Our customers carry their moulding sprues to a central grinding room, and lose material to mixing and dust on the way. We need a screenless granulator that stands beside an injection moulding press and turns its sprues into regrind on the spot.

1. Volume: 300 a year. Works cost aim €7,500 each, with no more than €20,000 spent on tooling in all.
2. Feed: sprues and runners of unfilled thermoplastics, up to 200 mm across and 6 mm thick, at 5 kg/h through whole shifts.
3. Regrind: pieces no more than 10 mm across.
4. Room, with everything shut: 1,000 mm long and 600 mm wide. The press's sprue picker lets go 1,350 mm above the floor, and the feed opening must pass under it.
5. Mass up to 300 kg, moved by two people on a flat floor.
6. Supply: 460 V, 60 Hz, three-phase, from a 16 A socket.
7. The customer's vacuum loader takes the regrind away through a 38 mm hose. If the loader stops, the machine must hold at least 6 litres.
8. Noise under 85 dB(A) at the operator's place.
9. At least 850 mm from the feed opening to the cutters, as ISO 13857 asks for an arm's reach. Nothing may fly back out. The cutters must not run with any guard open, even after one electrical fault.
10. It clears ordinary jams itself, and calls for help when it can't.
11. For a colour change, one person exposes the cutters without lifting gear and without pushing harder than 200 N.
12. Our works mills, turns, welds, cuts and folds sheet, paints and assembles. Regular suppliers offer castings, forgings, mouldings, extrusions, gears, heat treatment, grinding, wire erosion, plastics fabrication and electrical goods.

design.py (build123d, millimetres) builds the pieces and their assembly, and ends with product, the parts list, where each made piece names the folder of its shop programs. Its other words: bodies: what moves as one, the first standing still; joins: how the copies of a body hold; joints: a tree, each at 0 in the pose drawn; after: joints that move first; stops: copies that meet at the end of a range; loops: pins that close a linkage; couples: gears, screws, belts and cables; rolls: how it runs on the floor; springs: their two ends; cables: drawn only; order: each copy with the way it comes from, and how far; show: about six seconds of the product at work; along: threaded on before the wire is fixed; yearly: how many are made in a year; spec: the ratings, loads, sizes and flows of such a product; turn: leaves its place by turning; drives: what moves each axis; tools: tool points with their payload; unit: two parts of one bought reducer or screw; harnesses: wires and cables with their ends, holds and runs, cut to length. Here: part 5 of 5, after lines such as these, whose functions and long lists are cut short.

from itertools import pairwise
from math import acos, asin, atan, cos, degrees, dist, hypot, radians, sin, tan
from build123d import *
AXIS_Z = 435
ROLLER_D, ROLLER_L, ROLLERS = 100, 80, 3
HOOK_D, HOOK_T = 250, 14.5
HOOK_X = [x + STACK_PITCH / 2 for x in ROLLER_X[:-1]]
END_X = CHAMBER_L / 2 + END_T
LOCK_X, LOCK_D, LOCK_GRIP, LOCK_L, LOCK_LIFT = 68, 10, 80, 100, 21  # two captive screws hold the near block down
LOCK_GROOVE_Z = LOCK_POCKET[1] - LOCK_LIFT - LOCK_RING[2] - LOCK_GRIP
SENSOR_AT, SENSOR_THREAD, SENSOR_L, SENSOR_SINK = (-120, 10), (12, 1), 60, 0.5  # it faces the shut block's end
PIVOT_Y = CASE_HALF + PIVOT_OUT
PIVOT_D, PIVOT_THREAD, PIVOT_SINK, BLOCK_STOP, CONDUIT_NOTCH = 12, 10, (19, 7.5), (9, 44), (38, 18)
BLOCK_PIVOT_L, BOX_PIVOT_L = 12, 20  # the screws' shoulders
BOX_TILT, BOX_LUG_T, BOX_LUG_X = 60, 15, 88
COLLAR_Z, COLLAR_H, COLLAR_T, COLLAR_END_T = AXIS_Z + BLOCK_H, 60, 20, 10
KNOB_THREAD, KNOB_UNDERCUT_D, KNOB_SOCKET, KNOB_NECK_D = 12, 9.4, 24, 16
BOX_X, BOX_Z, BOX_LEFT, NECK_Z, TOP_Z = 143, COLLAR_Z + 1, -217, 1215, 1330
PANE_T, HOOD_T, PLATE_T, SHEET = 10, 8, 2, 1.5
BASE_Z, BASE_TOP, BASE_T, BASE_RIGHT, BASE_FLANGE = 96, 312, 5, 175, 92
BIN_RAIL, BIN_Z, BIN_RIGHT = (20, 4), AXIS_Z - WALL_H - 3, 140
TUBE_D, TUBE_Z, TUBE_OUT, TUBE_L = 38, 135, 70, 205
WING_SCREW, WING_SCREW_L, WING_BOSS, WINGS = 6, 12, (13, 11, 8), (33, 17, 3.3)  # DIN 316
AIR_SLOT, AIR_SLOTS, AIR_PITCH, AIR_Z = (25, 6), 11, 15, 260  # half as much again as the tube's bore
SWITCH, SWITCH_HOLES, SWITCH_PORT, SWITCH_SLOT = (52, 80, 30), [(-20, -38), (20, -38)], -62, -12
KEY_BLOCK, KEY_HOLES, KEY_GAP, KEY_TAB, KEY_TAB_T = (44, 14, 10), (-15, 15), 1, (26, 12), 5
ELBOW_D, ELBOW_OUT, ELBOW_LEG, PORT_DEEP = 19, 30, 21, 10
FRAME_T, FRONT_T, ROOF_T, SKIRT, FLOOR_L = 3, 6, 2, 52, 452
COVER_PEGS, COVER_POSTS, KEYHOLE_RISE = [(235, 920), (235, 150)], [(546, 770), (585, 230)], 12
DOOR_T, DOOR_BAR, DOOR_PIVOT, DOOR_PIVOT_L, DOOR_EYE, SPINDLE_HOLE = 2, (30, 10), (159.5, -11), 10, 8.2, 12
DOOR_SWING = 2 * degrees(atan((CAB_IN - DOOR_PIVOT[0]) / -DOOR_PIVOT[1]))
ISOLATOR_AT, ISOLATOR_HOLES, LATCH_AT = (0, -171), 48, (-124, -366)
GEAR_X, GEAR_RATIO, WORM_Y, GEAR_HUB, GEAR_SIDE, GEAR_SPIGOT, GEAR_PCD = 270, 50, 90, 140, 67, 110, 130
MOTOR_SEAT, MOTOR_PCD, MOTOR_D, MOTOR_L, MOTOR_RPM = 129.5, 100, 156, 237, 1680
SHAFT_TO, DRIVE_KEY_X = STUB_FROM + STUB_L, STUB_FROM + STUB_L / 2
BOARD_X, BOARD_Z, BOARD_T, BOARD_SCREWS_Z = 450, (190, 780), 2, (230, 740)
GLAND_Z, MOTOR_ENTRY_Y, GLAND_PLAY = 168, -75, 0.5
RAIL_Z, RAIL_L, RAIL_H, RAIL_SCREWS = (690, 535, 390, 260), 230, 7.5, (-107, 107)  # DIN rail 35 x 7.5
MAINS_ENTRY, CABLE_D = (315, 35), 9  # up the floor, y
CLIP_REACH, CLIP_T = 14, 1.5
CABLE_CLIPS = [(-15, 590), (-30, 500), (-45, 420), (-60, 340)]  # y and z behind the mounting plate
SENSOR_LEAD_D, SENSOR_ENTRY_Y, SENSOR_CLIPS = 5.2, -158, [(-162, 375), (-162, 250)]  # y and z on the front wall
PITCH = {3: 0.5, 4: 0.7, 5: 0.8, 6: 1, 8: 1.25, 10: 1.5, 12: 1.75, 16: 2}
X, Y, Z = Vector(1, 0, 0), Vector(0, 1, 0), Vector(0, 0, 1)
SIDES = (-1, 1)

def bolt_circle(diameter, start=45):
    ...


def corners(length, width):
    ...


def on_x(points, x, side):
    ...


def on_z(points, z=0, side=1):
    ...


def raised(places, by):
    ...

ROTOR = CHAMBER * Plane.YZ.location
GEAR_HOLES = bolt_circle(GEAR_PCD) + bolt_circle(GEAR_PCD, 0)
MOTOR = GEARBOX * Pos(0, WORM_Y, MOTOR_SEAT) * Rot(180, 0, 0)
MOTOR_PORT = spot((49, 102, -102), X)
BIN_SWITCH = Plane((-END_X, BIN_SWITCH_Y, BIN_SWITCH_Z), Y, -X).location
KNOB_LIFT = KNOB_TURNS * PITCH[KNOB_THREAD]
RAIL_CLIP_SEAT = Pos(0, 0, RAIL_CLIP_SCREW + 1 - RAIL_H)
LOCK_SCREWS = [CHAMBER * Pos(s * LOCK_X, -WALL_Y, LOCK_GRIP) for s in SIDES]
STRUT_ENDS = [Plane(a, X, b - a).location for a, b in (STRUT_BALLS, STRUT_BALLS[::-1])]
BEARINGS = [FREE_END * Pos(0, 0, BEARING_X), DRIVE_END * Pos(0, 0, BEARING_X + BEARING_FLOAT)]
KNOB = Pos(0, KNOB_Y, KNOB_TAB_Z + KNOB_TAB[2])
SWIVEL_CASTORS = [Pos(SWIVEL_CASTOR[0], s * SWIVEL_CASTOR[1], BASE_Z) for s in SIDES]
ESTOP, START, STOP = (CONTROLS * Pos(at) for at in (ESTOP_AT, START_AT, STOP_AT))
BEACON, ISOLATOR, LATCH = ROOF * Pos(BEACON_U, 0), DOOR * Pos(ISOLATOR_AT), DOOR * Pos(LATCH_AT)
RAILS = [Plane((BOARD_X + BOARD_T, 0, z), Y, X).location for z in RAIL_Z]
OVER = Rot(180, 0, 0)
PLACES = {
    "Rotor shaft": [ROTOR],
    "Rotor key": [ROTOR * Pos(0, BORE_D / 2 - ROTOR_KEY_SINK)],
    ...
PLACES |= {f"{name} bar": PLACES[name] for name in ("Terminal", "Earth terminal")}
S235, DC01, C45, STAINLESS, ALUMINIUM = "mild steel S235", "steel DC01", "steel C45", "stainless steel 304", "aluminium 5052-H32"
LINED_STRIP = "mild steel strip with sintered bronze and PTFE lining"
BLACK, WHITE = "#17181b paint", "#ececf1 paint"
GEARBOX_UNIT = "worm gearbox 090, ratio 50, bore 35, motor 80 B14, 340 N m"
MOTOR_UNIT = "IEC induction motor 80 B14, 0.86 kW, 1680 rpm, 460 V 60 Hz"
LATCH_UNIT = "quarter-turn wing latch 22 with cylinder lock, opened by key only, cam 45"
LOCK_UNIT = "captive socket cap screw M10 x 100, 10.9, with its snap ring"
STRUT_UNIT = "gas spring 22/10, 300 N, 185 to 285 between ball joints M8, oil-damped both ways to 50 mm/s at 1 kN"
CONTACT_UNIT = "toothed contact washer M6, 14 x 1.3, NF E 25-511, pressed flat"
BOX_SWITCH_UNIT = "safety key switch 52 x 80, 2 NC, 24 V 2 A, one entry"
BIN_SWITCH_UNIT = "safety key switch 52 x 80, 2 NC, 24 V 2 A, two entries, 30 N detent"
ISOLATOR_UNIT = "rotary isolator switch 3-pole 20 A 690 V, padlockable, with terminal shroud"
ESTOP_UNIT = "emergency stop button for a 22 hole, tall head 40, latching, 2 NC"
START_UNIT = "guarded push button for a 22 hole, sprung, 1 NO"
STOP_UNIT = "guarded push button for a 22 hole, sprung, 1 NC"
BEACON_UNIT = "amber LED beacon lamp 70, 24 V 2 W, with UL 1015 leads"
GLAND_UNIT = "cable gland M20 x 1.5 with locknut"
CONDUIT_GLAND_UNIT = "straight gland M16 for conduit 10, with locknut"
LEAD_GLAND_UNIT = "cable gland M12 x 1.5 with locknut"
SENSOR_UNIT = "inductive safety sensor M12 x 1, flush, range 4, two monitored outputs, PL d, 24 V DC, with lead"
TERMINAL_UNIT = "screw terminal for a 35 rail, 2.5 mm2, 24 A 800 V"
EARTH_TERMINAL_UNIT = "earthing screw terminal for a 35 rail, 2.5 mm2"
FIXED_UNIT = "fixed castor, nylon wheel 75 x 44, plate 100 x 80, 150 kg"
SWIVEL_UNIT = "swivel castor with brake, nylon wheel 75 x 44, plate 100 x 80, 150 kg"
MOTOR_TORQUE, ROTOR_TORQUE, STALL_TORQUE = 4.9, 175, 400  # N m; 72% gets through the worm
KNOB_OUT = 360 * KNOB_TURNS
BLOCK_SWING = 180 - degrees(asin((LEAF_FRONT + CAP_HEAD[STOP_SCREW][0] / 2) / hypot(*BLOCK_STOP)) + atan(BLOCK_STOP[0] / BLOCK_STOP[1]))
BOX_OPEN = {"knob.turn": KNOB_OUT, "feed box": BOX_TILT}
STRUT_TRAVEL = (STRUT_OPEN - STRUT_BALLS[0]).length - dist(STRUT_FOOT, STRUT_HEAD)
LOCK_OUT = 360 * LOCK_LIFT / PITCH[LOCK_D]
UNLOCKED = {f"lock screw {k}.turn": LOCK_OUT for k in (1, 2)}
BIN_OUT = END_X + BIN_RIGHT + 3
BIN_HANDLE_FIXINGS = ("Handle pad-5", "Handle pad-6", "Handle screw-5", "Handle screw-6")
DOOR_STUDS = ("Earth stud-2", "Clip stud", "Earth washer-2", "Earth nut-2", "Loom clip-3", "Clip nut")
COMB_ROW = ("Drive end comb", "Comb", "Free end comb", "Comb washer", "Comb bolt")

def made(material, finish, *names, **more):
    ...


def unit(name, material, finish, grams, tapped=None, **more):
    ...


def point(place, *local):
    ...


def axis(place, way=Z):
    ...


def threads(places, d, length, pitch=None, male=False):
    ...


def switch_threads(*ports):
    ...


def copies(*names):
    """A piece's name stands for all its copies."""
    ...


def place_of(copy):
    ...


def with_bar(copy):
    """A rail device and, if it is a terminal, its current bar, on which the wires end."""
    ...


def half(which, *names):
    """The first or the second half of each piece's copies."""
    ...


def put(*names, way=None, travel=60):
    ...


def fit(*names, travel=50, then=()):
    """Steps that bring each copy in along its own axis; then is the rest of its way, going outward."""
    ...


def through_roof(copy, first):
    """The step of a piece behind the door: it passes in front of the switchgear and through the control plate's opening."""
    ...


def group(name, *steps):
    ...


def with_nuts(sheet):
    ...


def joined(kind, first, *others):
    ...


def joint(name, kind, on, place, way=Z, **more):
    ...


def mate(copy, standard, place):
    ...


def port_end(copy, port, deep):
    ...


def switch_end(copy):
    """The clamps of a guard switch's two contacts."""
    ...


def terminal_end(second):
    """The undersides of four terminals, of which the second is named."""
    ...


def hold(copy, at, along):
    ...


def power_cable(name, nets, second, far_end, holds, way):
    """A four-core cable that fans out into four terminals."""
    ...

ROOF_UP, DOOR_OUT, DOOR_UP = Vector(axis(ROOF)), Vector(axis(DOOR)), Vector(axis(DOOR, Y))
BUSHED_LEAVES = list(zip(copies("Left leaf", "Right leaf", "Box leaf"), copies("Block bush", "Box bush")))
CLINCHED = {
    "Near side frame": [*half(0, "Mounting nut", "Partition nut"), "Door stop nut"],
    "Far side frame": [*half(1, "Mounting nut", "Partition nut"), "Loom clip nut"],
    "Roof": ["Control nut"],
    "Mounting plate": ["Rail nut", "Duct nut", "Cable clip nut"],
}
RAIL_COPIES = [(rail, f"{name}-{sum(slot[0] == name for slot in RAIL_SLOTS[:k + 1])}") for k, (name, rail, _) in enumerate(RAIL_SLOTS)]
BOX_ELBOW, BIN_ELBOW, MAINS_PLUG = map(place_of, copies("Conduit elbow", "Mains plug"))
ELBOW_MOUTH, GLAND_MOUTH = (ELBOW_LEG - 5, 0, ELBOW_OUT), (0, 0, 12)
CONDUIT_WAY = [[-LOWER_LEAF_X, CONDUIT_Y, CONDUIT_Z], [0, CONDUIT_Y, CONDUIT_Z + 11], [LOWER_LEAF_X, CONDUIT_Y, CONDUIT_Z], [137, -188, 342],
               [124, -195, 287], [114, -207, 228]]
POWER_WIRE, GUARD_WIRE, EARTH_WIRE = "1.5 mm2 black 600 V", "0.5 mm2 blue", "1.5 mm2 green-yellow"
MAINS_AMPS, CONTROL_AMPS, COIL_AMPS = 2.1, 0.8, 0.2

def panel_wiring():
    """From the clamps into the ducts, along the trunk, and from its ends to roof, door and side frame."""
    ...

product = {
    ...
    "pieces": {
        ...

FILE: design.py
        **made(ALUMINIUM, "#e3c81e paint", "Warning plate", "Service plate"),
        **made(ALUMINIUM, "aluminium", "Rating plate"),
        **made(STAINLESS, BLACK, "Key bracket"),
        **made(DC01, BLACK, "Roof", "Door"),
        **made(S235, WHITE, "Cover peg", "Cover post"),
        **made(ALUMINIUM, "#8fb5a5 paint", "Control plate"),
        **made("galvanised steel DX51D", "zinc steel", "Mounting plate", "Partition"),
        "Rotor key": unit("parallel key DIN 6885 A 14 x 9 x 250, hardened and tempered to 45 HRC", "alloy steel 42CrMo4", "steel", 245),
        "Bearing inner ring": {"bought": "BEARING 6208"},
        "Bearing outer ring": {"bought": "BEARING 6208"},  # 2RS, sealed and greased for life
        "Tab washer": unit("tab washer MB8, DIN 5406", "mild steel", "steel", 11),
        "Shaft nut": unit("slotted shaft nut KM8, M40 x 1.5", "steel C45", "steel", 85, threads([Pos(0, 0, 9)], 40, 9, 1.5)),
        "Shaft seal": unit("rotary shaft seal 50 x 72 x 8, type AS, nbr", "rubber", "black rubber", 37),
        "Housing screw": {"bought": "ISO4762 M8x20", "finish": "blackened steel"},
        "Cap screw": {"bought": "ISO4762 M6x30", "finish": "blackened steel"},
        "Case screw": {"bought": "ISO4762 M10x30", "finish": "blackened steel"},
        "Dowel": {"bought": "ISO2338 8x30"},
        "Trough screw": {"bought": "ISO4762 M8x30", "finish": "blackened steel"},
        "Cheek screw": {"bought": "ISO4762 M6x30", "finish": "blackened steel"},
        "Comb washer": {"bought": "ISO7089 M10"},
        "Comb bolt": {"bought": "ISO4017 M10x35", "finish": "zinc steel"},
        "Scraper washer": {"bought": "ISO7089 M10"},
        "Scraper bolt": {"bought": "ISO4017 M10x30", "finish": "zinc steel"},
        "Block bush": unit("wrapped composite bush 12 x 14 x 10", LINED_STRIP, "tin-plated steel", 3.1),
        "Box bush": unit("wrapped composite bush 12 x 14 x 15", LINED_STRIP, "tin-plated steel", 4.6),
        "Long leaf screw": {"bought": "ISO4762 M8x45", "finish": "blackened steel"},
        "Short leaf screw": {"bought": "ISO4762 M8x25", "finish": "blackened steel"},
        "Block pivot": unit("ISO 7379 shoulder screw 12 f9 x 12, M10", "steel", "blackened steel", 36,
                            threads([Pos(0, 0, -BLOCK_PIVOT_L)], PIVOT_THREAD, 16, male=True)),
        "Block stop screw": {"bought": "ISO4762 M8x16", "finish": "blackened steel"},  # class 12.9
        "Lock screw": unit(LOCK_UNIT, "steel", "blackened steel", 73, threads([Pos(0, 0, LOCK_GROOVE_Z)], LOCK_D, LOCK_L + LOCK_GROOVE_Z, male=True)),
        "Lock ring": unit(LOCK_UNIT, "spring steel", "blackened steel", 0.6, flexible=True),
        "Locating pin": unit("hardened dowel pin ISO 8734 8 x 24", "bearing steel 100Cr6", "steel", 9.4),
        "Knob block screw": {"bought": "ISO4762 M8x70", "finish": "blackened steel"},
        "Drive key": unit("parallel key DIN 6885 A 10 x 8 x 80", "steel C45", "steel", 49),
        "End bolt": {"bought": "ISO4017 M12x80", "finish": "zinc steel"},
        "Gearbox housing": unit(GEARBOX_UNIT, "aluminium", "blue paint", 7800, threads(on_x(GEAR_HOLES, -GEAR_SIDE, -1), 10, 17)),
        "Gearbox wheel": unit(GEARBOX_UNIT, "cast iron and bronze", "steel", 3600),
        "Gearbox worm": unit(GEARBOX_UNIT, "case-hardening steel", "steel", 1200),
        "Motor housing": unit(MOTOR_UNIT, "aluminium", "grey paint", 8360,
                              threads(on_z(bolt_circle(MOTOR_PCD)), 6, 12) + threads([MOTOR_PORT], 20, PORT_DEEP, 1.5)),
        "Motor cowl": unit(MOTOR_UNIT, "mild steel", "black paint", 285),
        "Motor shaft": unit(MOTOR_UNIT, "steel C45", "steel", 855),
        "Motor gland": unit("cable gland M20 x 1.5 for cables of 7 to 12", "pa6", "black plastic", 10, threads([Pos()], 20, 9, 1.5, True)),
        "Motor bolt": {"bought": "ISO4017 M6x20", "finish": "zinc steel"},
        "Arm screw": {"bought": "ISO4762 M10x25", "finish": "blackened steel"},
        "Arm bush": unit("rubber-metal bush 20 x 36 x 20", "rubber", "black rubber", 55),
        "Box pivot": unit("ISO 7379 shoulder screw 12 f9 x 20, M10", "steel", "blackened steel", 43,
                          threads([Pos(0, 0, -BOX_PIVOT_L)], PIVOT_THREAD, 16, male=True)),
        "Ball stud": unit(STRUT_UNIT, "steel", "zinc steel", 19, threads([Pos()], 8, 13, male=True)),
        "Gas spring rod": unit(STRUT_UNIT, "steel", "chrome", 110),
        "Gas spring tube": unit(STRUT_UNIT, "steel", "black paint", 170),
        "Knob washer": unit("large washer ISO7093 M12, 37 x 3", "zinc steel", "zinc steel", 22),
        "Star knob": unit("star knob 72, chromed zinc, blind bore 12 H7, cross hole 4", "zinc", "chrome", 320),
        "Knob pin": unit("slotted spring pin ISO 8752 4 x 24, heavy duty", "spring steel", "blackened steel", 1.4),
        "Keeper nut": unit("hexagon flange nut M12, DIN 6923, 12 high", "zinc steel", "zinc steel", 19, threads([Pos(0, 0, 12)], 12, 12)),
        "Hood washer": unit("small washer ISO7092 M3, 6 x 0.5", "stainless steel", "stainless steel", 0.1),
        "Hood screw": {"bought": "ISO7380 M3x16", "finish": "stainless steel"},
        "Pane washer": {"bought": "ISO7089 M8"},
        "Plate screw": {"bought": "ISO7380 M8x30", "finish": "blackened steel"},
        "Plate washer": unit("wide washer for M8, 8.4 x 20 x 1.6", "zinc steel", "zinc steel", 3),
        "Plate nut": {"bought": "ISO7040 M8"},
        "Chute screw": {"bought": "ISO7380 M8x30", "finish": "blackened steel"},
        "Chute washer": unit("wide washer for M8, 8.4 x 20 x 1.6", "zinc steel", "zinc steel", 3),
        "Chute nut": {"bought": "ISO7040 M8"},
        "Collar washer": unit("large washer ISO7093 M6, 18 x 1.6", "zinc steel", "zinc steel", 3),
        "Collar screw": {"bought": "ISO4762 M6x45", "finish": "zinc steel"},
        "Collar nut washer": unit("large washer ISO7093 M6, 18 x 1.6", "zinc steel", "zinc steel", 3),
        "Collar nut": {"bought": "ISO7040 M6"},
        "Curtain screw": {"bought": "ISO7045 M4x12", "finish": "zinc steel"},
        "Curtain nut": {"bought": "ISO10511 M4"},
        "Box rivet": unit("round-head grooved pin ISO 8746 2 x 3", "zinc steel", "zinc steel", 0.2),
        "Cover rivet": unit("round-head grooved pin ISO 8746 2 x 3", "zinc steel", "zinc steel", 0.2),
        "Base washer": unit("heavy washer DIN 7349 M10, 25 x 4", "zinc steel", "zinc steel", 13),
        "Base spring washer": unit("spring washer DIN 127 B, M10, pressed flat", "spring steel", "blackened steel", 3),
        "Base screw": {"bought": "ISO4762 M10x35", "finish": "blackened steel"},
        "Lug washer": {"bought": "ISO7089 M8"},
        "Lug bolt": {"bought": "ISO4017 M8x16", "finish": "zinc steel"},
        "Wing screw": unit("wing screw M6 x 12, DIN 316, zinc steel", "malleable iron and steel 4.6", "zinc steel", 13.5,
                           threads([Pos()], WING_SCREW, WING_SCREW_L, male=True)),
        "Handle screw": {"bought": "ISO4762 M5x16", "finish": "zinc steel"},
        "Switch plate screw": {"bought": "ISO4762 M6x16", "finish": "blackened steel"},
        "Box switch": unit(BOX_SWITCH_UNIT, "pa6-gf30", "black plastic", 116, switch_threads(1)),
        "Bin switch": unit(BIN_SWITCH_UNIT, "pa6-gf30", "black plastic", 121, switch_threads(-1, 0)),
        "Box switch lid": unit(BOX_SWITCH_UNIT, "pa6-gf30", "black plastic", 4),
        "Bin switch lid": unit(BIN_SWITCH_UNIT, "pa6-gf30", "black plastic", 4),
        "Lid screw": {"bought": "ISO7045 M3x8", "finish": "zinc steel"},
        "Box switch screw": {"bought": "ISO4762 M5x35", "finish": "zinc steel"},
        "Bin switch screw": {"bought": "ISO4762 M5x40", "finish": "zinc steel"},
        "Switch key": unit("actuator key for a guard interlock, on a block", "stainless steel", "black plastic", 30,
                           threads([Pos(u, 0) for u in KEY_HOLES], 5, 10)),
        "Key screw": {"bought": "ISO7045 M5x12", "finish": "zinc steel"},
        "Conduit elbow": unit("swivel elbow gland M16 for conduit 10", "pa6", "black plastic", 16, threads([Pos()], 16, 8, 1.5, True)),
        "Conduit gland": unit("straight gland M16 for conduit 10", "pa6", "black plastic", 8, threads([Pos()], 16, 8, 1.5, True)),
        "Base grommet": unit("rubber grommet 20 x 14 x 5", "rubber", "black rubber", 2, flexible=True),
        "Wall grommet": unit("rubber grommet 20 x 14 x 6", "rubber", "black rubber", 2, flexible=True),
        "Lead grommet": unit("rubber grommet 8 x 5 x 2", "rubber", "black rubber", 0.5, flexible=True),
        "Loop gland": unit(CONDUIT_GLAND_UNIT, "pa6", "black plastic", 8, threads([Pos()], 16, 10, 1.5, True)),
        "Loop gland nut": unit(CONDUIT_GLAND_UNIT, "pa6", "black plastic", 1.5, threads([Pos(0, 0, 5)], 16, 5, 1.5)),
        "Bay gland": unit(GLAND_UNIT, "pa6", "black plastic", 10, threads([Pos()], 20, 10, 1.5, True)),
        "Bay gland nut": unit(GLAND_UNIT, "pa6", "black plastic", 2, threads([Pos(0, 0, 6)], 20, 6, 1.5)),
        "Block sensor": unit(SENSOR_UNIT, "brass", "nickel", 30, threads([OVER], SENSOR_THREAD[0], SENSOR_L - 10, SENSOR_THREAD[1], True)),
        "Sensor nut": {"bought": "ISO4035 M12x1"},
        "Lead clip": unit("nylon P-clip for a cable of 5", "pa6", "black plastic", 1.2),
        "Lead clip screw": {"bought": "ISO7045 M4x8", "finish": "zinc steel"},
        "Lead gland": unit(LEAD_GLAND_UNIT, "pa6", "black plastic", 4, threads([Pos()], 12, 9, 1.5, True)),
        "Lead gland nut": unit(LEAD_GLAND_UNIT, "pa6", "black plastic", 1, threads([Pos(0, 0, 5)], 12, 5, 1.5)),
        "Partition seal": unit("self-adhesive EPDM foam sealing strip 8 x 5, 0.35 m", "foam", "black rubber", 2),
        "Partition spacer": {"bought": "ISO7089 M5"},
        "Partition screw": {"bought": "ISO4762 M5x10", "finish": "zinc steel"},
        "Partition nut": {"bought": "CLINCH M5"},
        "Cable clip": unit("nylon P-clip for a cable of 9", "pa6", "black plastic", 2),
        "Clip screw": {"bought": "ISO7045 M4x8", "finish": "zinc steel"},
        "Cable clip nut": {"bought": "CLINCH M4"},
        "Loom clip nut": {"bought": "CLINCH M4"},
        "Cover washer": unit(CONTACT_UNIT, "spring steel", "zinc steel", 1.3),  # its teeth earth the cover through the paint
        "Cover screw": {"bought": "ISO4017 M6x16", "finish": "zinc steel"},
        "Door pivot": unit("ISO 7379 shoulder screw 8 f9 x 10, M6", "steel", "blackened steel", 11,
                           threads([Pos(0, 0, -DOOR_PIVOT_L)], 6, 9.5, male=True)),
        "Door washer": {"bought": "NYLON M8"},
        "Door seal": unit("self-adhesive EPDM foam sealing strip 8 x 5, 0.68 m", "foam", "black rubber", 4),
        "Stop seal": unit("self-adhesive EPDM foam sealing strip 10 x 6, 0.59 m", "foam", "black rubber", 5),
        "Land seal": unit("self-adhesive EPDM foam sealing strip 10 x 6, 0.32 m", "foam", "black rubber", 3),
        "Door stop screw": {"bought": "ISO4762 M5x10", "finish": "zinc steel"},
        "Door stop nut": {"bought": "CLINCH M5"},
        "Latch housing": unit(LATCH_UNIT, "zinc", "black paint", 60, threads([Pos()], 22, 20, 1.5, True)),
        "Latch wing": unit(LATCH_UNIT, "zinc", "black paint", 40),
        "Latch cam": unit(LATCH_UNIT, "zinc steel", "zinc steel", 22),
        "Latch nut": unit(LATCH_UNIT, "zinc steel", "zinc steel", 10, threads([Pos(0, 0, 5)], 22, 5, 1.5)),
        "Isolator plate": unit(ISOLATOR_UNIT, "pa6", "#e6d23c plastic", 35, threads(on_z(corners(ISOLATOR_HOLES, ISOLATOR_HOLES), 0, -1), 4, 8)),
        "Isolator handle": unit(ISOLATOR_UNIT, "pa6", "#b5352a plastic", 30),
        "Isolator body": unit(ISOLATOR_UNIT, "pa6", "grey plastic", 150),
        "Isolator screw": {"bought": "ISO7045 M4x12", "finish": "zinc steel"},
        "Control screw": {"bought": "ISO7045 M4x8", "finish": "zinc steel"},
        "Control nut": {"bought": "CLINCH M4"},
        "Emergency disc": unit("yellow legend disc 60 for a 22 hole", "pvc", "#c4c63a plastic", 3),
        "Emergency stop barrel": unit(ESTOP_UNIT, "pa6", "black plastic", 14, threads([Pos()], 22, 14, 1.5, True)),
        "Emergency stop head": unit(ESTOP_UNIT, "pa6", "#d8362e plastic", 14),
        "Emergency stop contacts": unit(ESTOP_UNIT, "pa6", "grey plastic", 21, threads([Pos()], 22, 13, 1.5)),
        "Start barrel": unit(START_UNIT, "pa6", "black plastic", 12, threads([Pos()], 22, 14, 1.5, True)),
        "Start button": unit(START_UNIT, "pc", "#0c5a44 plastic", 3),
        "Start contacts": unit(START_UNIT, "pa6", "grey plastic", 22, threads([Pos()], 22, 13, 1.5)),
        "Stop barrel": unit(STOP_UNIT, "pa6", "black plastic", 12, threads([Pos()], 22, 14, 1.5, True)),
        "Stop button": unit(STOP_UNIT, "pc", "black plastic", 3),
        "Stop contacts": unit(STOP_UNIT, "pa6", "grey plastic", 22, threads([Pos()], 22, 13, 1.5)),
        "Beacon base": unit(BEACON_UNIT, "abs", "black plastic", 50, threads([Pos()], 22, 20, 1.5, True)),
        "Beacon lens": unit(BEACON_UNIT, "pc", "#8a6420 plastic", 25),
        "Beacon nut": unit(BEACON_UNIT, "pa6", "black plastic", 2, threads([Pos(0, 0, 5)], 22, 5, 1.5)),
        "Mounting washer": unit(CONTACT_UNIT, "spring steel", "zinc steel", 1.3),
        "Mounting spacer": {"bought": "ISO7089 M6"},
        "Mounting screw": {"bought": "ISO4017 M6x16", "finish": "zinc steel"},
        "Mounting nut": {"bought": "CLINCH M6"},
        "DIN rail": unit("DIN rail 35 x 7.5, 230 long", "zinc steel", "zinc steel", 89),
        "Rail screw": {"bought": "ISO7045 M4x6", "finish": "zinc steel"},
        "Rail nut": {"bought": "CLINCH M4"},
        "Motor breaker": unit("circuit breaker 3-pole D4 480 V", "PA6-GF30 V0", "light grey plastic", 350),
        "Control breaker": unit("circuit breaker 2-pole D1 480 V", "PA6-GF30 V0", "light grey plastic", 230),
        "Transformer": unit("rail control transformer with rectifier, 460 V to 24 V DC 2 A, smoothed, fused", "PA6-GF30 V0", "light grey plastic", 1400),
        "Breaker contact": unit("auxiliary contact 1 NO for a circuit breaker, 24 V DC 2 A", "PA6-GF30 V0", "light grey plastic", 40),
        "Safety relay": unit("safety relay, two channels, feedback loop, 2 NO 5 A, 24 V DC", "PA6-GF30 V0", "#e6d23c plastic", 210),
        "Logic relay": unit("programmable logic relay, 6 inputs, 4 relay outputs 8 A, 24 V DC", "PA6-GF30 V0", "light grey plastic", 220),
        "Current relay": unit("rail current relay 0.5 to 5 A, 24 V DC", "PA6-GF30 V0", "light grey plastic", 130),
        "Contactor": unit("contactor 3-pole 9 A, 2 NC mirror contacts, coil 24 V DC", "PA6-GF30 V0", "light grey plastic", 225),
        "Overload relay": unit("thermal overload relay 1.6 to 2.5 A on a rail base", "PA6-GF30 V0", "light grey plastic", 170),
        "Terminal": unit(TERMINAL_UNIT, "PA6-GF30 V0", "light grey plastic", 5),
        "Terminal bar": unit(TERMINAL_UNIT, "brass", "brass", 3),
        "Earth terminal": unit(EARTH_TERMINAL_UNIT, "PA6-GF30 V0", "#9bb53c plastic", 4),
        "Earth terminal bar": unit(EARTH_TERMINAL_UNIT, "brass", "brass", 8),
        "Rail clip": unit("screw-on end clip for a 35 rail", "PA6-GF30 V0", "light grey plastic", 12, threads(raised([RAIL_CLIP_SEAT], -2), 4, 16)),
        "Rail clip screw": {"bought": "ISO4762 M4x25", "finish": "zinc steel"},
        "Duct": unit("slotted wiring duct 25 x 40, 240 long", "pvc", "grey plastic", 40),
        "Duct lid": unit("duct lid 25, 240 long", "pvc", "grey plastic", 14),
        "Trunk duct": unit("slotted wiring duct 25 x 40, 500 long", "pvc", "grey plastic", 83),
        "Trunk lid": unit("duct lid 25, 500 long", "pvc", "grey plastic", 30),
        "Duct screw": {"bought": "ISO7045 M4x6", "finish": "zinc steel"},
        "Duct nut": {"bought": "CLINCH M4"},
        "Earth stud": unit("coppered weld stud M5x12 with a large flange", "mild steel", "copper", 2, threads([Pos(0, 0, 12)], 5, 11, male=True)),
        "Earth washer": {"bought": "ISO7089 M5"},
        "Earth nut": {"bought": "ISO7040 M5"},
        "Clip stud": unit("coppered weld stud M5x12 with a large flange", "mild steel", "copper", 2, threads([Pos(0, 0, 12)], 5, 11, male=True)),
        "Clip nut": {"bought": "ISO7040 M5"},
        "Loom clip": unit("nylon P-clip for a loom of 11", "pa6", "black plastic", 2),
        "Mains gland": unit(GLAND_UNIT, "pa6", "black plastic", 10, threads([Pos()], 20, 10, 1.5, True)),
        "Mains gland nut": unit(GLAND_UNIT, "pa6", "black plastic", 2, threads([Pos(0, 0, 6)], 20, 6, 1.5)),
        "Mains plug": unit("mains plug IEC 60309, 16 A, 3P + E, 460 V 60 Hz", "pa6", "#b5352a plastic", 135),
        "Fixed castor": unit(FIXED_UNIT, "zinc steel", "zinc steel", 330),
        "Fixed wheel": unit(FIXED_UNIT, "pa6", "#2a2a30 plastic", 190),
        "Fixed castor bolt": {"bought": "ISO4017 M8x20", "finish": "zinc steel"},
        "Castor nut": {"bought": "ISO7040 M8"},
        "Swivel plate": unit(SWIVEL_UNIT, "zinc steel", "zinc steel", 240),
        "Swivel fork": unit(SWIVEL_UNIT, "zinc steel", "zinc steel", 330),
        "Swivel wheel": unit(SWIVEL_UNIT, "pa6", "#2a2a30 plastic", 190),
        "Brake pedal": unit(SWIVEL_UNIT, "zinc steel", "zinc steel", 70),
        "Swivel castor bolt": {"bought": "ISO4017 M8x12", "finish": "zinc steel"},
    },
    "bodies": {
        "frame": copies("Drive end plate"),
        "rotor": copies("Rotor shaft", "Rotor key", "Roller", "Hook", "Seal sleeve", "Bearing inner ring", "Tab washer", "Shaft nut", "Drive spacer",
                        "Drive key", "End washer", "End bolt", "Gearbox wheel"),
        "worm": copies("Gearbox worm", "Motor shaft"),
        "feed box": copies("Collar side", "Collar end", "Collar ear", "Collar lug", "Knob tab", "Key tab", "Box pivot", "Pane", "Hood", "Hood washer",
                           "Box back", "Hood screw", "Near side plate", "Far side plate", "Near chute side", "Far chute side", "Chute floor",
                           "Chute front", "Chute lip", "Plate screw", "Plate washer", "Plate nut", "Chute screw", "Chute washer", "Chute nut",
                           "Pane washer", "Collar shim", "Collar washer", "Collar screw", "Collar nut washer", "Collar nut", "Curtain", "Curtain clamp",
                           "Curtain screw", "Curtain nut", "Warning plate-1", "Service plate", "Box rivet", "Switch key-1", "Key screw-1", "Key screw-2",
                           "Stud spacer", "Ball stud-2"),
        "strut tube": copies("Gas spring tube"),
        "strut rod": copies("Gas spring rod"),
        "knob": copies("Star knob", "Knob spindle", "Knob pin", "Knob washer", "Keeper nut"),
        "near block": copies("Near block", *COMB_ROW, "Upper leaf", *half(0, "Short leaf screw"), *copies("Long leaf screw")[:2],
                             "Block pivot", "Block stop screw", "Knob block", "Knob block screw", "Lock spring"),
        "bin": copies("Bin trough", "Bin front", "Bin back", "Tube socket", "Suction tube", "Wing screw", "Key bracket", "Handle-3",
                      *BIN_HANDLE_FIXINGS, "Switch key-2", "Key screw-3", "Key screw-4"),
        "door": copies("Door", "Door seal", "Latch housing", "Latch nut", "Isolator plate", "Isolator body", "Isolator screw", *DOOR_STUDS),
        "latch": copies("Latch wing", "Latch cam"),
        "isolator": copies("Isolator handle"),
        "emergency stop": copies("Emergency stop head"),
        "start": copies("Start button"),
        "stop": copies("Stop button"),
        **{f"lock screw {k}": [f"Lock screw-{k}", f"Lock ring-{k}"] for k in (1, 2)},
        **{f"{name.lower()} {k}": [f"{name}-{k}"] for name in ("Fixed wheel", "Swivel fork", "Swivel wheel", "Brake pedal") for k in (1, 2)},
    },
    "joins": [
        *joined("press", "Rotor shaft", "Bearing inner ring"),
        # Seals, wrapped bushes, spring pin, grooved pins and clinch nuts bring their own grip, and are drawn as fitted
        *joined("press", "Bearing housing-1", "Shaft seal-1"),
        *joined("press", "Bearing housing-2", "Shaft seal-2"),
        *joined("press", "Free end plate", *half(0, "Dowel")),
        *joined("press", "Drive end plate", *half(1, "Dowel")),
        *joined("press", "Near wall", "Locating pin"),
        *[[bush, leaf, "press"] for leaf, bush in BUSHED_LEAVES],
        *joined("press", "Knob pin", "Knob spindle", "Star knob"),
        *joined("press", "Torque arm", "Arm bush"),
        *joined("press", "Near side plate", "Box rivet"),
        *joined("press", "Near cover", "Cover rivet"),
        *[join for sheet, nuts in CLINCHED.items() for join in joined("press", sheet, *nuts)],
        *[[copy, f"DIN rail-{k // 2 + 1}", "clamp"] for k, copy in enumerate(copies("Rail clip"))],
        *[[lid, duct, "snap"] for lid, duct in zip(copies("Duct lid", "Trunk lid"), copies("Duct", "Trunk duct"))],
        # By their adhesive backs
        *joined("glue", "Door", "Door seal"),
        *joined("glue", "Door stop", "Stop seal"),
        *[[seal, land, "glue"] for seal, land in zip(copies("Land seal"), copies("Seal land"))],
        *joined("glue", "Partition", "Partition seal"),
        # Stud welds
        *joined("weld", "Far side frame", "Earth stud-1"),
        *joined("weld", "Door", "Earth stud-2", "Clip stud"),
        # MAG seams
        *joined("weld", "Collar side", "Collar end", "Collar ear"),
        *joined("weld", "Collar side-1", "Knob tab"),
        *joined("weld", "Collar side-2", "Collar lug"),
        *joined("weld", "Collar ear", "Key tab"),
        *joined("weld", "Near base side", "Bin rail-1"),
        *joined("weld", "Far base side", "Bin rail-2"),
        *joined("weld", "Near side frame", "Front wall", "Cabinet floor", "Roof", "Door bar", "Foot back"),
        *joined("weld", "Far side frame", "Front wall", "Cabinet floor", "Roof", "Door bar", "Foot back"),
        *joined("weld", "Front wall", "Near lug", "Far lug", "Cabinet floor", "Roof"),
        *joined("weld", "Gland plate", "Cabinet floor", "Near side frame", "Far side frame"),
        *[[land, bar, "weld"] for land, bar in zip(copies("Seal land"), copies("Door bar"))],
        *joined("weld", "Foot plate", "Foot back", "Foot front", "Foot cap"),
        *joined("weld", "Foot cap", "Foot back", "Foot front"),
        # TIG seams
        *joined("weld", "Chute floor", "Near chute side", "Far chute side", "Chute lip"),
        *joined("weld", "Chute front", "Near chute side", "Far chute side"),
        *joined("weld", "Bin trough", "Bin front", "Bin back"),
        *joined("weld", "Bin front", "Tube socket", "Key bracket"),
        *joined("weld", "Near cover", "Cover peg-1", "Cover peg-2", "Cover post-1", "Cover post-2"),
        *joined("weld", "Far cover", "Cover peg-3", "Cover peg-4", "Cover post-3", "Cover post-4"),
    ],

    "joints": [
        joint("rotor", "hinge", "frame", ROTOR),
        joint("worm", "hinge", "frame", MOTOR),
        joint("feed box", "hinge", "frame", Pos(0, PIVOT_Y, COLLAR_Z), -X, range=[0, BOX_TILT], after={"knob.turn": KNOB_OUT}),
        joint("strut tube", "hinge", "feed box", STRUT_ENDS[1], X),  # its ball joints swing in one plane
        joint("strut rod", "slide", "strut tube", STRUT_ENDS[1], range=[0, STRUT_TRAVEL], after={"knob.turn": KNOB_OUT}),
        joint("knob", "turn-slide", "feed box", KNOB, range={"slide": [0, KNOB_LIFT], "turn": [0, KNOB_OUT]}),  # captive in its tab
        joint("near block", "hinge", "frame", Pos(0, -PIVOT_Y, AXIS_Z), X, range=[0, BLOCK_SWING], after=BOX_OPEN | UNLOCKED),
        *[joint(f"lock screw {k}", "turn-slide", "near block", place, range={"slide": [0, LOCK_LIFT], "turn": [0, LOCK_OUT]}, after=BOX_OPEN)
          for k, place in enumerate(PLACES["Lock screw"], 1)],
        joint("bin", "slide", "frame", Pos(0, 0, BIN_Z), -X, range=[0, BIN_OUT], comes_out=True),
        joint("door", "hinge", "frame", PLACES["Door pivot"][0], range=[0, DOOR_SWING], after={"latch": 90}),
        joint("latch", "hinge", "door", LATCH, range=[0, 90], holds_by=["Latch wing-1", "Latch housing-1"]),
        joint("isolator", "hinge", "door", ISOLATOR, -Z, range=[0, 90], holds_by=["Isolator handle-1", "Isolator plate-1"]),
        joint("emergency stop", "slide", "frame", ESTOP, -Z, range=[0, 5]),
        joint("start", "slide", "frame", START, -Z, range=[0, 4]),
        joint("stop", "slide", "frame", STOP, -Z, range=[0, 4]),
        *[joint(f"fixed wheel {k}", "hinge", "frame", place) for k, place in enumerate(PLACES["Fixed wheel"], 1)],
        *[joint(f"swivel fork {k}", "hinge", "frame", place) for k, place in enumerate(SWIVEL_CASTORS, 1)],
        *[joint(f"swivel wheel {k}", "hinge", f"swivel fork {k}", place) for k, place in enumerate(PLACES["Swivel wheel"], 1)],
        *[joint(f"brake pedal {k}", "hinge", f"swivel fork {k}", place, Y, range=[0, 15], holds_by=[f"Brake pedal-{k}", f"Swivel fork-{k}"])
          for k, place in enumerate(PLACES["Brake pedal"], 1)],
    ],
    "stops": [
        {"joint": "feed box", "at": 0, "between": ["Collar end-1", "Drive end plate-1"]},
        {"joint": "feed box", "at": BOX_TILT, "between": ["Collar lug-1", "Far block-1"]},
        {"joint": "knob.slide", "at": 0, "between": ["Knob washer-1", "Knob tab-1"]},
        {"joint": "knob.slide", "at": KNOB_LIFT, "between": ["Keeper nut-1", "Knob tab-1"]},
        {"joint": "near block", "at": 0, "between": ["Near block-1", "Near wall-1"]},
        {"joint": "near block", "at": BLOCK_SWING, "between": ["Block stop screw-1", "Left leaf-1"]},
        *[{"joint": f"lock screw {k}.slide", "at": at, "between": [f"{piece}-{k}", "Near block-1"]}
          for k in (1, 2) for at, piece in ((0, "Lock screw"), (LOCK_LIFT, "Lock ring"))],
        {"joint": "bin", "at": 0, "between": ["Bin front-1", "Free end plate-1"]},
        {"joint": "door", "at": 0, "between": ["Door-1", "Stop seal-1"]},
        {"joint": "door", "at": DOOR_SWING, "between": ["Door-1", "Far side frame-1"]},
    ],
    "loops": [{"between": ["strut rod", "frame"], "at": point(STRUT_ENDS[0]), "axis": [1, 0, 0]}],
    "couples": [
        {"follows": "worm", "drive": "rotor", "ratio": GEAR_RATIO, "between": ["Gearbox worm-1", "Gearbox wheel-1"], "unit": True},
        {"follows": "knob.slide", "drive": "knob.turn", "ratio": PITCH[KNOB_THREAD] / 360, "between": ["Knob block-1", "Knob spindle-1"]},
        *[{"follows": f"lock screw {k}.slide", "drive": f"lock screw {k}.turn", "ratio": PITCH[LOCK_D] / 360, "between": ["Near wall-1", f"Lock screw-{k}"]}
          for k in (1, 2)],
    ],
    "springs": [{"copy": f"Lock spring-{k}", "from": ["near block", point(seat)], "to": [f"lock screw {k}", point(head)]}
                for k, (seat, head) in enumerate(zip(PLACES["Lock spring"], LOCK_SCREWS), 1)],
    "drives": [{"joint": "rotor", "by": ["Motor housing-1", "Motor shaft-1"], "rated": ROTOR_TORQUE, "peak": STALL_TORQUE,
                "speed": 6 * MOTOR_RPM / GEAR_RATIO, "brake": False}],
    "tools": [{"on": "Hook-1", "at": [HOOK_X[0], 0, AXIS_Z + HOOK_D / 2], "payload_kg": 2}],  # a feed box full of sprues, which lie on the whole rotor
    # Weldments are coated before anything is fitted to them, and the rail devices snap on from the front
    # Threadlocker holds the keeper nut and the screws of chamber, blades, hinges, drive and swivel castors, but not the two lock screws
    "order": [
        # Rotor and bearings
        put("Rotor shaft"),
        put("Rotor key", way=Z),
        *[put(copy, way=-X, travel=340) for copy in ("Roller-3", "Hook-2", "Roller-2", "Hook-1", "Roller-1", "Seal sleeve")],
        group("free end", put("Free end plate"), *fit("Bearing housing-1", "Shaft seal-1"), put(*half(0, "Housing screw"), way=-X)),
        put("@free end", way=-X),
        group("drive end", put("Drive end plate"), *fit("Bearing housing-2", "Shaft seal-2", "Torque pin"), put(*half(1, "Housing screw"), way=X)),
        put("@drive end", way=X, travel=230),
        put("Bearing inner ring-1", "Bearing outer ring-1", way=-X),
        put("Bearing inner ring-2", "Bearing outer ring-2", way=X, travel=210),
        *fit("Tab washer", "Shaft nut", "Bearing cap", "Cap screw"),
        put("Drive spacer", way=X, travel=190),
        put("Drive key", way=Z),
        # Chamber
        *[group(f"trough {k}", put(f"Trough rib-{k}"), put(f"Trough cheek-{2 * k - 1}", way=-X), put(f"Trough cheek-{2 * k}", way=X),
                *fit(*half(k - 1, "Cheek screw"))) for k in (1, 2)],
        # Each trough is centred on its hook with feelers before its screws are tightened
        group("lower case", put("Far wall"), put("@trough 1", way=-Y), put("@trough 2", way=-Y), put("Near wall", way=-Y), *fit("Trough screw")),
        put("@lower case", way=-Z, travel=170),
        put("Far block", way=Y, travel=150),
        *fit("Dowel", "Case screw", "Locating pin"),
        group("near block", put("Near block"), *fit("Lock spring", "Lock screw", travel=130), put("Lock ring", way=-Z)),
        put("@near block", way=Z, travel=150),
        *[group(f"leaf {k}", put(leaf), *fit(bush)) for k, (leaf, bush) in enumerate(BUSHED_LEAVES, 1)],
        *[put(f"@leaf {k}", way=way) for k, way in enumerate((-Y, -Y, Y, Y), 1)],
        put("Upper leaf", "Knob block", way=-Y),
        *fit("Long leaf screw", "Short leaf screw", "Knob block screw", "Block pivot", "Block stop screw", travel=130),
        *fit(*COMB_ROW, "Scraper", "Scraper washer", "Scraper bolt", travel=200),
        *fit("Block sensor", "Sensor nut"),
        # Base and cabinet
        group("near base", put("Near base side"), put("Bin rail-1", way=Y)),
        group("far base", put("Far base side"), put("Bin rail-2", way=-Y)),
        put("@near base", way=-Y, travel=100),
        put("@far base", way=Y, travel=100),
        *fit("Base washer", "Base spring washer", "Base screw", "Base grommet"),
        group("foot", put("Foot plate"), put("Foot front", way=Z), put("Foot back", way=Z), put("Foot cap-1", way=-Y), put("Foot cap-2", way=Y)),
        group("near frame", *with_nuts("Near side frame")),
        group("far frame", *with_nuts("Far side frame")),
        group("roof", *with_nuts("Roof")),
        *[group(f"door bar {k}", put(f"Door bar-{k}"), put(f"Seal land-{k}", way=-DOOR_OUT)) for k in (1, 2)],
        group("cabinet", put("Front wall"), put("Near lug", "Far lug", way=-X), put("Cabinet floor", way=X), put("Gland plate", way=Z),
              put("@near frame", way=-Y), put("@far frame", way=Y), *fit("Earth stud-1", then=[X * 200]), put("@door bar 1", way=DOOR_OUT),
              put("@door bar 2", way=DOOR_OUT), put("@roof", way=X + Z), put("@foot", way=-Z)),
        put("@cabinet", way=X, travel=310),
        *fit("Lug washer", "Lug bolt", "Wall grommet", "Mains gland", travel=30),
        *fit("Loop gland", "Bay gland", "Lead gland", "Loop gland nut", "Bay gland nut", "Lead gland nut", travel=15, then=[Z * 90, X * 400]),
        *fit("Lead clip", "Lead clip screw", travel=500),
        put("Mains plug", way=Y),
        *fit("Mains gland nut", travel=90, then=[X * 400]),
        *[put(f"Fixed castor-{k}", f"Fixed wheel-{k}", way=-Z) for k in (1, 2)],
        *[put(f"Swivel plate-{k}", f"Swivel fork-{k}", f"Swivel wheel-{k}", f"Brake pedal-{k}", way=-Z) for k in (1, 2)],
        *fit("Fixed castor bolt", "Castor nut", travel=22),
        *[step for k, s in enumerate(SIDES) for step in fit(*copies("Swivel castor bolt")[k::2], travel=12.5, then=[Y * 60 * s])],
        put("Handle-1", "Handle-2", way=ROOF_UP),
        put("Beacon base", "Beacon lens", way=ROOF_UP),
        *fit(*copies("Handle pad")[:4], *copies("Handle screw")[:4], "Beacon nut", travel=30, then=[Z * -250, X * 400]),
        # Drive
        group("gearmotor", put("Gearbox housing", "Gearbox wheel", "Gearbox worm"), put("Torque arm", way=-X), *fit("Arm screw", "Arm bush"),
              put("Motor housing", "Motor cowl", "Motor shaft", way=Z), *fit(*half(0, "Motor bolt"), travel=22, then=[Y * -200]),
              *fit(*half(1, "Motor bolt"), "Motor gland", travel=22)),
        {"put": ["@gearmotor"], "path": [[160, 0, 0], [0, 0, -60], [340, 0, 0]]},
        *fit("End washer", "End bolt", travel=350),
        # Guard switches
        put("Switch plate", "Bin switch", way=-X),
        *fit("Switch plate screw", "Box switch", "Box switch screw", "Bin switch screw"),
        *fit("Conduit elbow", "Conduit gland", travel=15),
        # Switchgear, covers and door
        group("partition", put("Partition"), *fit("Partition seal", "Lead grommet")),
        {"put": ["@partition"], "path": [[20, 0, -200], [320, 0, 0]]},
        {"put": copies("Partition spacer"), "path": [[25, 0, 0], [60, 0, -200], [230, 0, 0]]},
        *fit("Partition screw", travel=15, then=[X * 80 - Z * 200, X * 230]),
        *[group(f"row {k + 1}", put(f"DIN rail-{k + 1}"), *[put(*with_bar(copy), way=Y, travel=RAIL_L + 30) for rail, copy in RAIL_COPIES if rail == k])
          for k in range(len(RAILS))],
        group("switchgear", *with_nuts("Mounting plate"), *[put(f"@row {k + 1}", way=X) for k in range(len(RAILS))],
              *fit("Rail screw", "Rail clip screw", "Duct", "Trunk duct", "Duct screw", "Cable clip", *copies("Clip screw")[:len(CABLE_CLIPS)], travel=100)),
        {"put": ["@switchgear"], "path": [[140, 0, 0], [0, 0, 7], [100, 0, 0]]},
        put("Mounting spacer", way=X, travel=230),
        *fit("Mounting washer", "Mounting screw", travel=20, then=[X * 230]),
        *fit("Loom clip-1", "Loom clip-2", *copies("Clip screw")[len(CABLE_CLIPS):], then=[X * 160]),
        *fit("Earth washer-1", "Earth nut-1", then=[Z * 60, X * 150]),
        *fit("Duct lid", "Trunk lid", travel=200),
        *fit("Box switch lid", "Bin switch lid", "Lid screw"),
        put("Door stop", way=DOOR_OUT),
        *fit("Door stop screw", "Stop seal", "Land seal"),
        group("near cover", put("Near cover"), *fit("Cover peg-1", "Cover peg-2", "Cover post-1", "Cover post-2"),
              put("Warning plate-2", "Warning plate-3", "Rating plate", way=-Y), *fit("Cover rivet")),
        group("far cover", put("Far cover"), *fit("Cover peg-3", "Cover peg-4", "Cover post-3", "Cover post-4")),
        {"put": ["@near cover"], "path": [[0, 0, KEYHOLE_RISE], [0, -70, 0]]},
        {"put": ["@far cover"], "path": [[0, 0, KEYHOLE_RISE], [0, 70, 0]]},
        *fit("Cover washer", "Cover screw", travel=50, then=[X * 120]),
        *fit("Door washer-1", "Door washer-2", travel=20, then=[X * 120]),
        group("door", put("Door"), *fit(*DOOR_STUDS), put("Door seal", way=-DOOR_OUT),
              put("Latch housing", "Latch wing", way=DOOR_OUT), put("Latch nut", way=-DOOR_OUT),
              put("Isolator plate", "Isolator handle", way=DOOR_OUT), put("Isolator body", way=-DOOR_OUT), *fit("Isolator screw")),
        put("@door", way=DOOR_OUT, travel=80),
        *[put(f"Door washer-{k}", way=DOOR_OUT) for k in (3, 4)],
        # Pivots and cam are fitted with the door open
        through_roof("Door pivot-1", DOOR_UP * 25),
        through_roof("Door pivot-2", DOOR_UP * -25),
        through_roof("Latch cam-1", DOOR_OUT * -8),
        group("controls", put("Control plate"), put("Emergency disc", way=ROOF_UP), put("Emergency stop barrel", "Emergency stop head", way=ROOF_UP),
              put("Start barrel", "Start button", way=ROOF_UP), put("Stop barrel", "Stop button", way=ROOF_UP),
              put("Emergency stop contacts", "Start contacts", "Stop contacts", way=-ROOF_UP)),
        put("@controls", way=ROOF_UP, travel=110),
        *fit("Control screw"),
        # Feed box
        group("chute", put("Chute floor"), put("Chute lip", way=-Z), put("Near chute side", way=-Y), put("Far chute side", way=Y), put("Chute front", way=Z),
              put("Curtain", way=Z, travel=420), {"put": ["Curtain clamp-1"], "path": [[20, 0, 0], [0, 0, 160]]},
              *fit("Curtain screw", travel=20, then=[Z * 160]), *fit("Curtain nut")),
        group("collar", put("Collar side-1"), put("Collar end", way=X), put("Collar ear", way=-X), put("Collar side-2", way=Y),
              put("Collar lug", way=Y), put("Knob tab", way=-Y), put("Key tab", way=-X)),
        group("near pane", put("Pane-1"), put("Near side plate", way=-Y), *fit(*half(0, "Pane washer", "Plate screw", "Plate washer", "Plate nut"))),
        group("far pane", put("Pane-2"), put("Far side plate", way=Y), *fit(*half(1, "Pane washer", "Plate screw", "Plate washer", "Plate nut"))),
        group("feed box", put("Hood"), put("@near pane", way=-Y), put("@far pane", way=Y), put("Box back", way=X), *fit("Hood washer", "Hood screw"),
              put("@chute", way=(X + Z).normalized(), travel=420), *fit("Chute screw", travel=30, then=[Z * 400]), *fit("Chute washer", "Chute nut"),
              put("Warning plate-1", "Service plate", way=-Y), *fit("Box rivet"),
              put("@collar", way=-Z, travel=70), put("Collar shim", way=-Z, travel=70), *fit("Collar washer", "Collar screw"),
              *fit("Collar nut washer", "Collar nut", then=[Z * -80]), put("Switch key-1", way=-Z), *fit("Key screw-1", "Key screw-2")),
        put("@feed box", way=Z, travel=500),
        *fit("Box pivot", "Stud spacer"),
        put("Gas spring tube", "Gas spring rod", "Ball stud", way=-X),  # with the feed box open
        group("knob", put("Knob spindle"), *fit("Knob washer", "Star knob", "Knob pin")),
        put("Keeper nut", way=-Y),  # a spanner holds it while the spindle is screwed through it
        put("@knob", way=Z),
        # Bin
        group("bin", put("Bin trough"), put("Bin back", way=X), put("Bin front", way=-X), put("Tube socket", "Key bracket", way=-X),
              put("Suction tube", way=-X, travel=200), *fit("Wing screw", travel=20),
              put("Handle-3", way=-X), put("Switch key-2", way=Z), *fit(*BIN_HANDLE_FIXINGS, "Key screw-3", "Key screw-4")),
        put("@bin", way=-X, travel=BIN_OUT + 40),
    ],
    # Supplies: 460 V 60 Hz three-phase, 2.1 A, by plug and the floor's gland; 24 V DC, 2 A, from the transformer and its rectifier.
    # Motor: 1.9 A by isolator, motor breaker, current relay, line contactor, reversing contactors and overload relay, on 4 x 1.5 mm2.
    # Guards, 24 V on 0.5 mm2: each of the block sensor's two pulsed outputs runs through one contact of the emergency stop, the bin
    # switch and the box switch to the safety relay. This drops the line contactor and, by a second contact, both reversing contactors;
    # it closes again only when the mirror contacts of all three have.
    # Logic relay, 24 V on 0.5 mm2: Start latches forward. Stop, the safety relay, the overload relay or the motor breaker's contact
    # unlatch it, and the last two light the beacon. The current relay is ignored for 0.3 s after every start, either way. A jam lights
    # the beacon: 1 s pause, reverse for 0.8 s or until the current rises, 1 s pause, forward. The third jam within a minute stops
    # the machine, and the beacon stays lit until Stop is pressed.
    "harnesses": [
        {"name": "Guard loop", "after": "@switchgear",
         "ends": {"box": switch_end("Box switch-1"), "bin": switch_end("Bin switch-1"), "terminals": terminal_end("Terminal-6")},
         "holds": {"box elbow": hold("Conduit elbow-1", ELBOW_MOUTH, X), "link": hold("Conduit gland-1", GLAND_MOUTH, Z),
                   "well": {"at": point(BIN_SWITCH, -5, SWITCH_PORT - 2, SWITCH[2] / 2), "along": axis(BIN_SWITCH, X)},
                   "elbow": hold("Conduit elbow-2", ELBOW_MOUTH, X), "base": hold("Base grommet-1", (0, 0, -BASE_T / 2), Z),
                   "wall": hold("Wall grommet-1", (0, 0, -FRONT_T / 2), Z), "gland": hold("Loop gland-1", GLAND_MOUTH, Z)},
         "runs": [["box", 74, point(BOX_ELBOW), point(BOX_ELBOW, 3, 0, ELBOW_OUT - 3), "box elbow"],
                  {"via": ["box elbow", 205, [-176, -225, 430], [-174, -160, 445], "link"], "cover": "conduit 10"},
                  ["link", 30, "well"], ["well", 19, "bin"], ["well", 56, point(BIN_ELBOW), point(BIN_ELBOW, 3, 0, ELBOW_OUT - 3), "elbow"],
                  {"via": ["elbow", 510, *CONDUIT_WAY, "base", 90, "wall", 258, "gland"], "cover": "conduit 10"},
                  ["gland", 175, [BOARD_X + 20, -115, 180], [BOARD_X + 15, -75, 190], "terminals"]],
         "wires": [[f"{net}_{channel}", a, b, GUARD_WIRE, COIL_AMPS] for k, channel in enumerate("AB", 1) for net, a, b in (
             ("ESTOP", f"terminals.{2 * k - 1}", f"bin.{k}1"), ("BIN", f"bin.{k}2", f"box.{k}1"), ("SAFE", f"box.{k}2", f"terminals.{2 * k}"))]},
        {"name": "Sensor lead", "after": "@switchgear",
         "ends": {"sensor": {"on": "Block sensor-1", "by": "lead", "at": point(place_of("Block sensor-1"), 0, 0, SENSOR_L), "out": [1, 0, 0], "pitch": 1.5},
                  "terminals": terminal_end("Terminal-2")},
         "holds": {"gland": hold("Lead gland-1", GLAND_MOUTH, Z),
                   **{f"clip{k}": hold(clip, (0, 0, SENSOR_LEAD_D / 2 + CLIP_T), X) for k, clip in enumerate(copies("Lead clip"), 1)}},
         "runs": [["sensor", 125, [220, -145, 440], "clip1", 126, "clip2", 300, [230, -160, 190], "gland", 185, [BOARD_X + 42, -130, 172],
                   [BOARD_X + 42, -80, 190], "terminals"]],
         "cables": [{"kind": "4x0.34 cable", "d": SENSOR_LEAD_D, "from": "sensor", "to": "terminals",
                     "cores": [[net, str(k), str(k), colour, COIL_AMPS]
                               for k, (net, colour) in enumerate((("24V", "brown"), ("0V", "blue"), ("BLOCK_A", "black"), ("BLOCK_B", "white")), 1)]}]},
        power_cable("Motor cable", ("U", "V", "W", "PE"), "Terminal-10",
                    port_end("Motor housing-1", place_of("Motor gland-1"), 3 * PORT_DEEP),  # ring tags on the terminal board
                    {"gland": hold("Motor gland-1", GLAND_MOUTH, Z), "bay": hold("Bay gland-1", GLAND_MOUTH, Z),
                     **{f"clip{k}": hold(clip, (0, 0, CABLE_D / 2 + CLIP_T), X) for k, clip in enumerate(copies("Cable clip"), 1)}},
                    [40, "gland", 157, "clip1", *[leg for k, span in enumerate(pairwise(CABLE_CLIPS), 2) for leg in (round(dist(*span)) + 1, f"clip{k}")],
                     215, [BOARD_X - 55, MOTOR_ENTRY_Y, GLAND_Z + 35], "bay", 150, [BOARD_X + 42, -42, GLAND_Z]]),
        # The plug has screw terminals and a cord grip, and its lead is some metres long
        power_cable("Mains cable", ("L1", "L2", "L3", "PE"), "Terminal-13",
                    {"on": "Mains plug-1", "by": "mould", "at": point(MAINS_PLUG), "out": axis(MAINS_PLUG, -Z)},
                    {"gland": hold("Mains gland-1", GLAND_MOUTH, Z)},
                    [340, [430, 185, 20], [485, 110, 25], "gland", 105]),
        panel_wiring(),  # its ends on door and control plate are connected as those go on
    ],
    "rolls": {"along": [1, 0, 0], "wheels": [[f"{kind.lower()} wheel {k}", f"{kind} wheel-{k}"] for kind in ("Fixed", "Swivel") for k in (1, 2)]},
    "show": [
        {"move": {"isolator": 90}, "seconds": 0.3},
        {"move": {"start": 4}, "seconds": 0.2},
        {"move": {"start": 0, "rotor": 400}, "seconds": 2, "steady": True},
        {"move": {"stop": 4}, "seconds": 0.2},
        {"move": {"stop": 0, "isolator": 0, "knob.turn": KNOB_OUT}, "seconds": 0.5},
        {"move": {"feed box": BOX_TILT, "latch": 90}, "seconds": 1},
        {"move": UNLOCKED, "seconds": 0.2},
        {"move": {"near block": BLOCK_SWING, "bin": 200, "door": 100}, "seconds": 0.9},
        {"move": {"rotor": 580}, "seconds": 1.8, "steady": True},
    ],
    "spec": {
        "size": [None, None, TOP_Z],
        "grams": 240000,
        "volts": 460,
        "watts": 860,
        "mates": [
            mate("Rotor shaft-1", "keyed shaft 35", ROTOR * Pos(0, 0, SHAFT_TO)),
            mate("Rotor shaft-1", "shaft seat 6208", BEARINGS[1]),
            mate("Roller-1", "keyed hub 45", PLACES["Roller"][0] * Pos(0, 0, ROLLER_L / 2)),
            mate("Hook-1", "keyed hub 45", PLACES["Hook"][0] * Pos(0, 0, HOOK_T / 2)),
            mate("Bearing housing-1", "housing seat 6208", BEARINGS[0]),
            ["Gearbox housing-1", "worm box 090"],
            mate("Gearbox housing-1", "IEC 80 B14 input", MOTOR * OVER),
            mate("Motor housing-1", "IEC 80 B14 motor", MOTOR),
            mate("Control plate-1", "22 hole", START),
            mate("Suction tube-1", "tube 38", PLACES["Suction tube"][0] * OVER),  # takes the loader's hose
        ],
        "work": [{"drive": "worm", "by": "motor", "out": "rotor", "newtons": 1000 * ROTOR_TORQUE, "rated": 1000 * MOTOR_TORQUE}],
        "loads": [
            {"joint": "rotor", "newton_metres": STALL_TORQUE},
            {"joint": "knob.turn", "newton_metres": 5},
            {"on": "Handle-1", "newtons": 300, "way": [-1, 0, 0]},
            {"on": "Handle-1", "newtons": 300, "way": [0, 1, 0]},
        ],
        "flows": [{"of": "air", "bar": 0, "in": [BIN_RIGHT - SHEET, 0, AIR_Z], "out": [5 - END_X - TUBE_OUT, 0, TUBE_Z]}],
    },
}
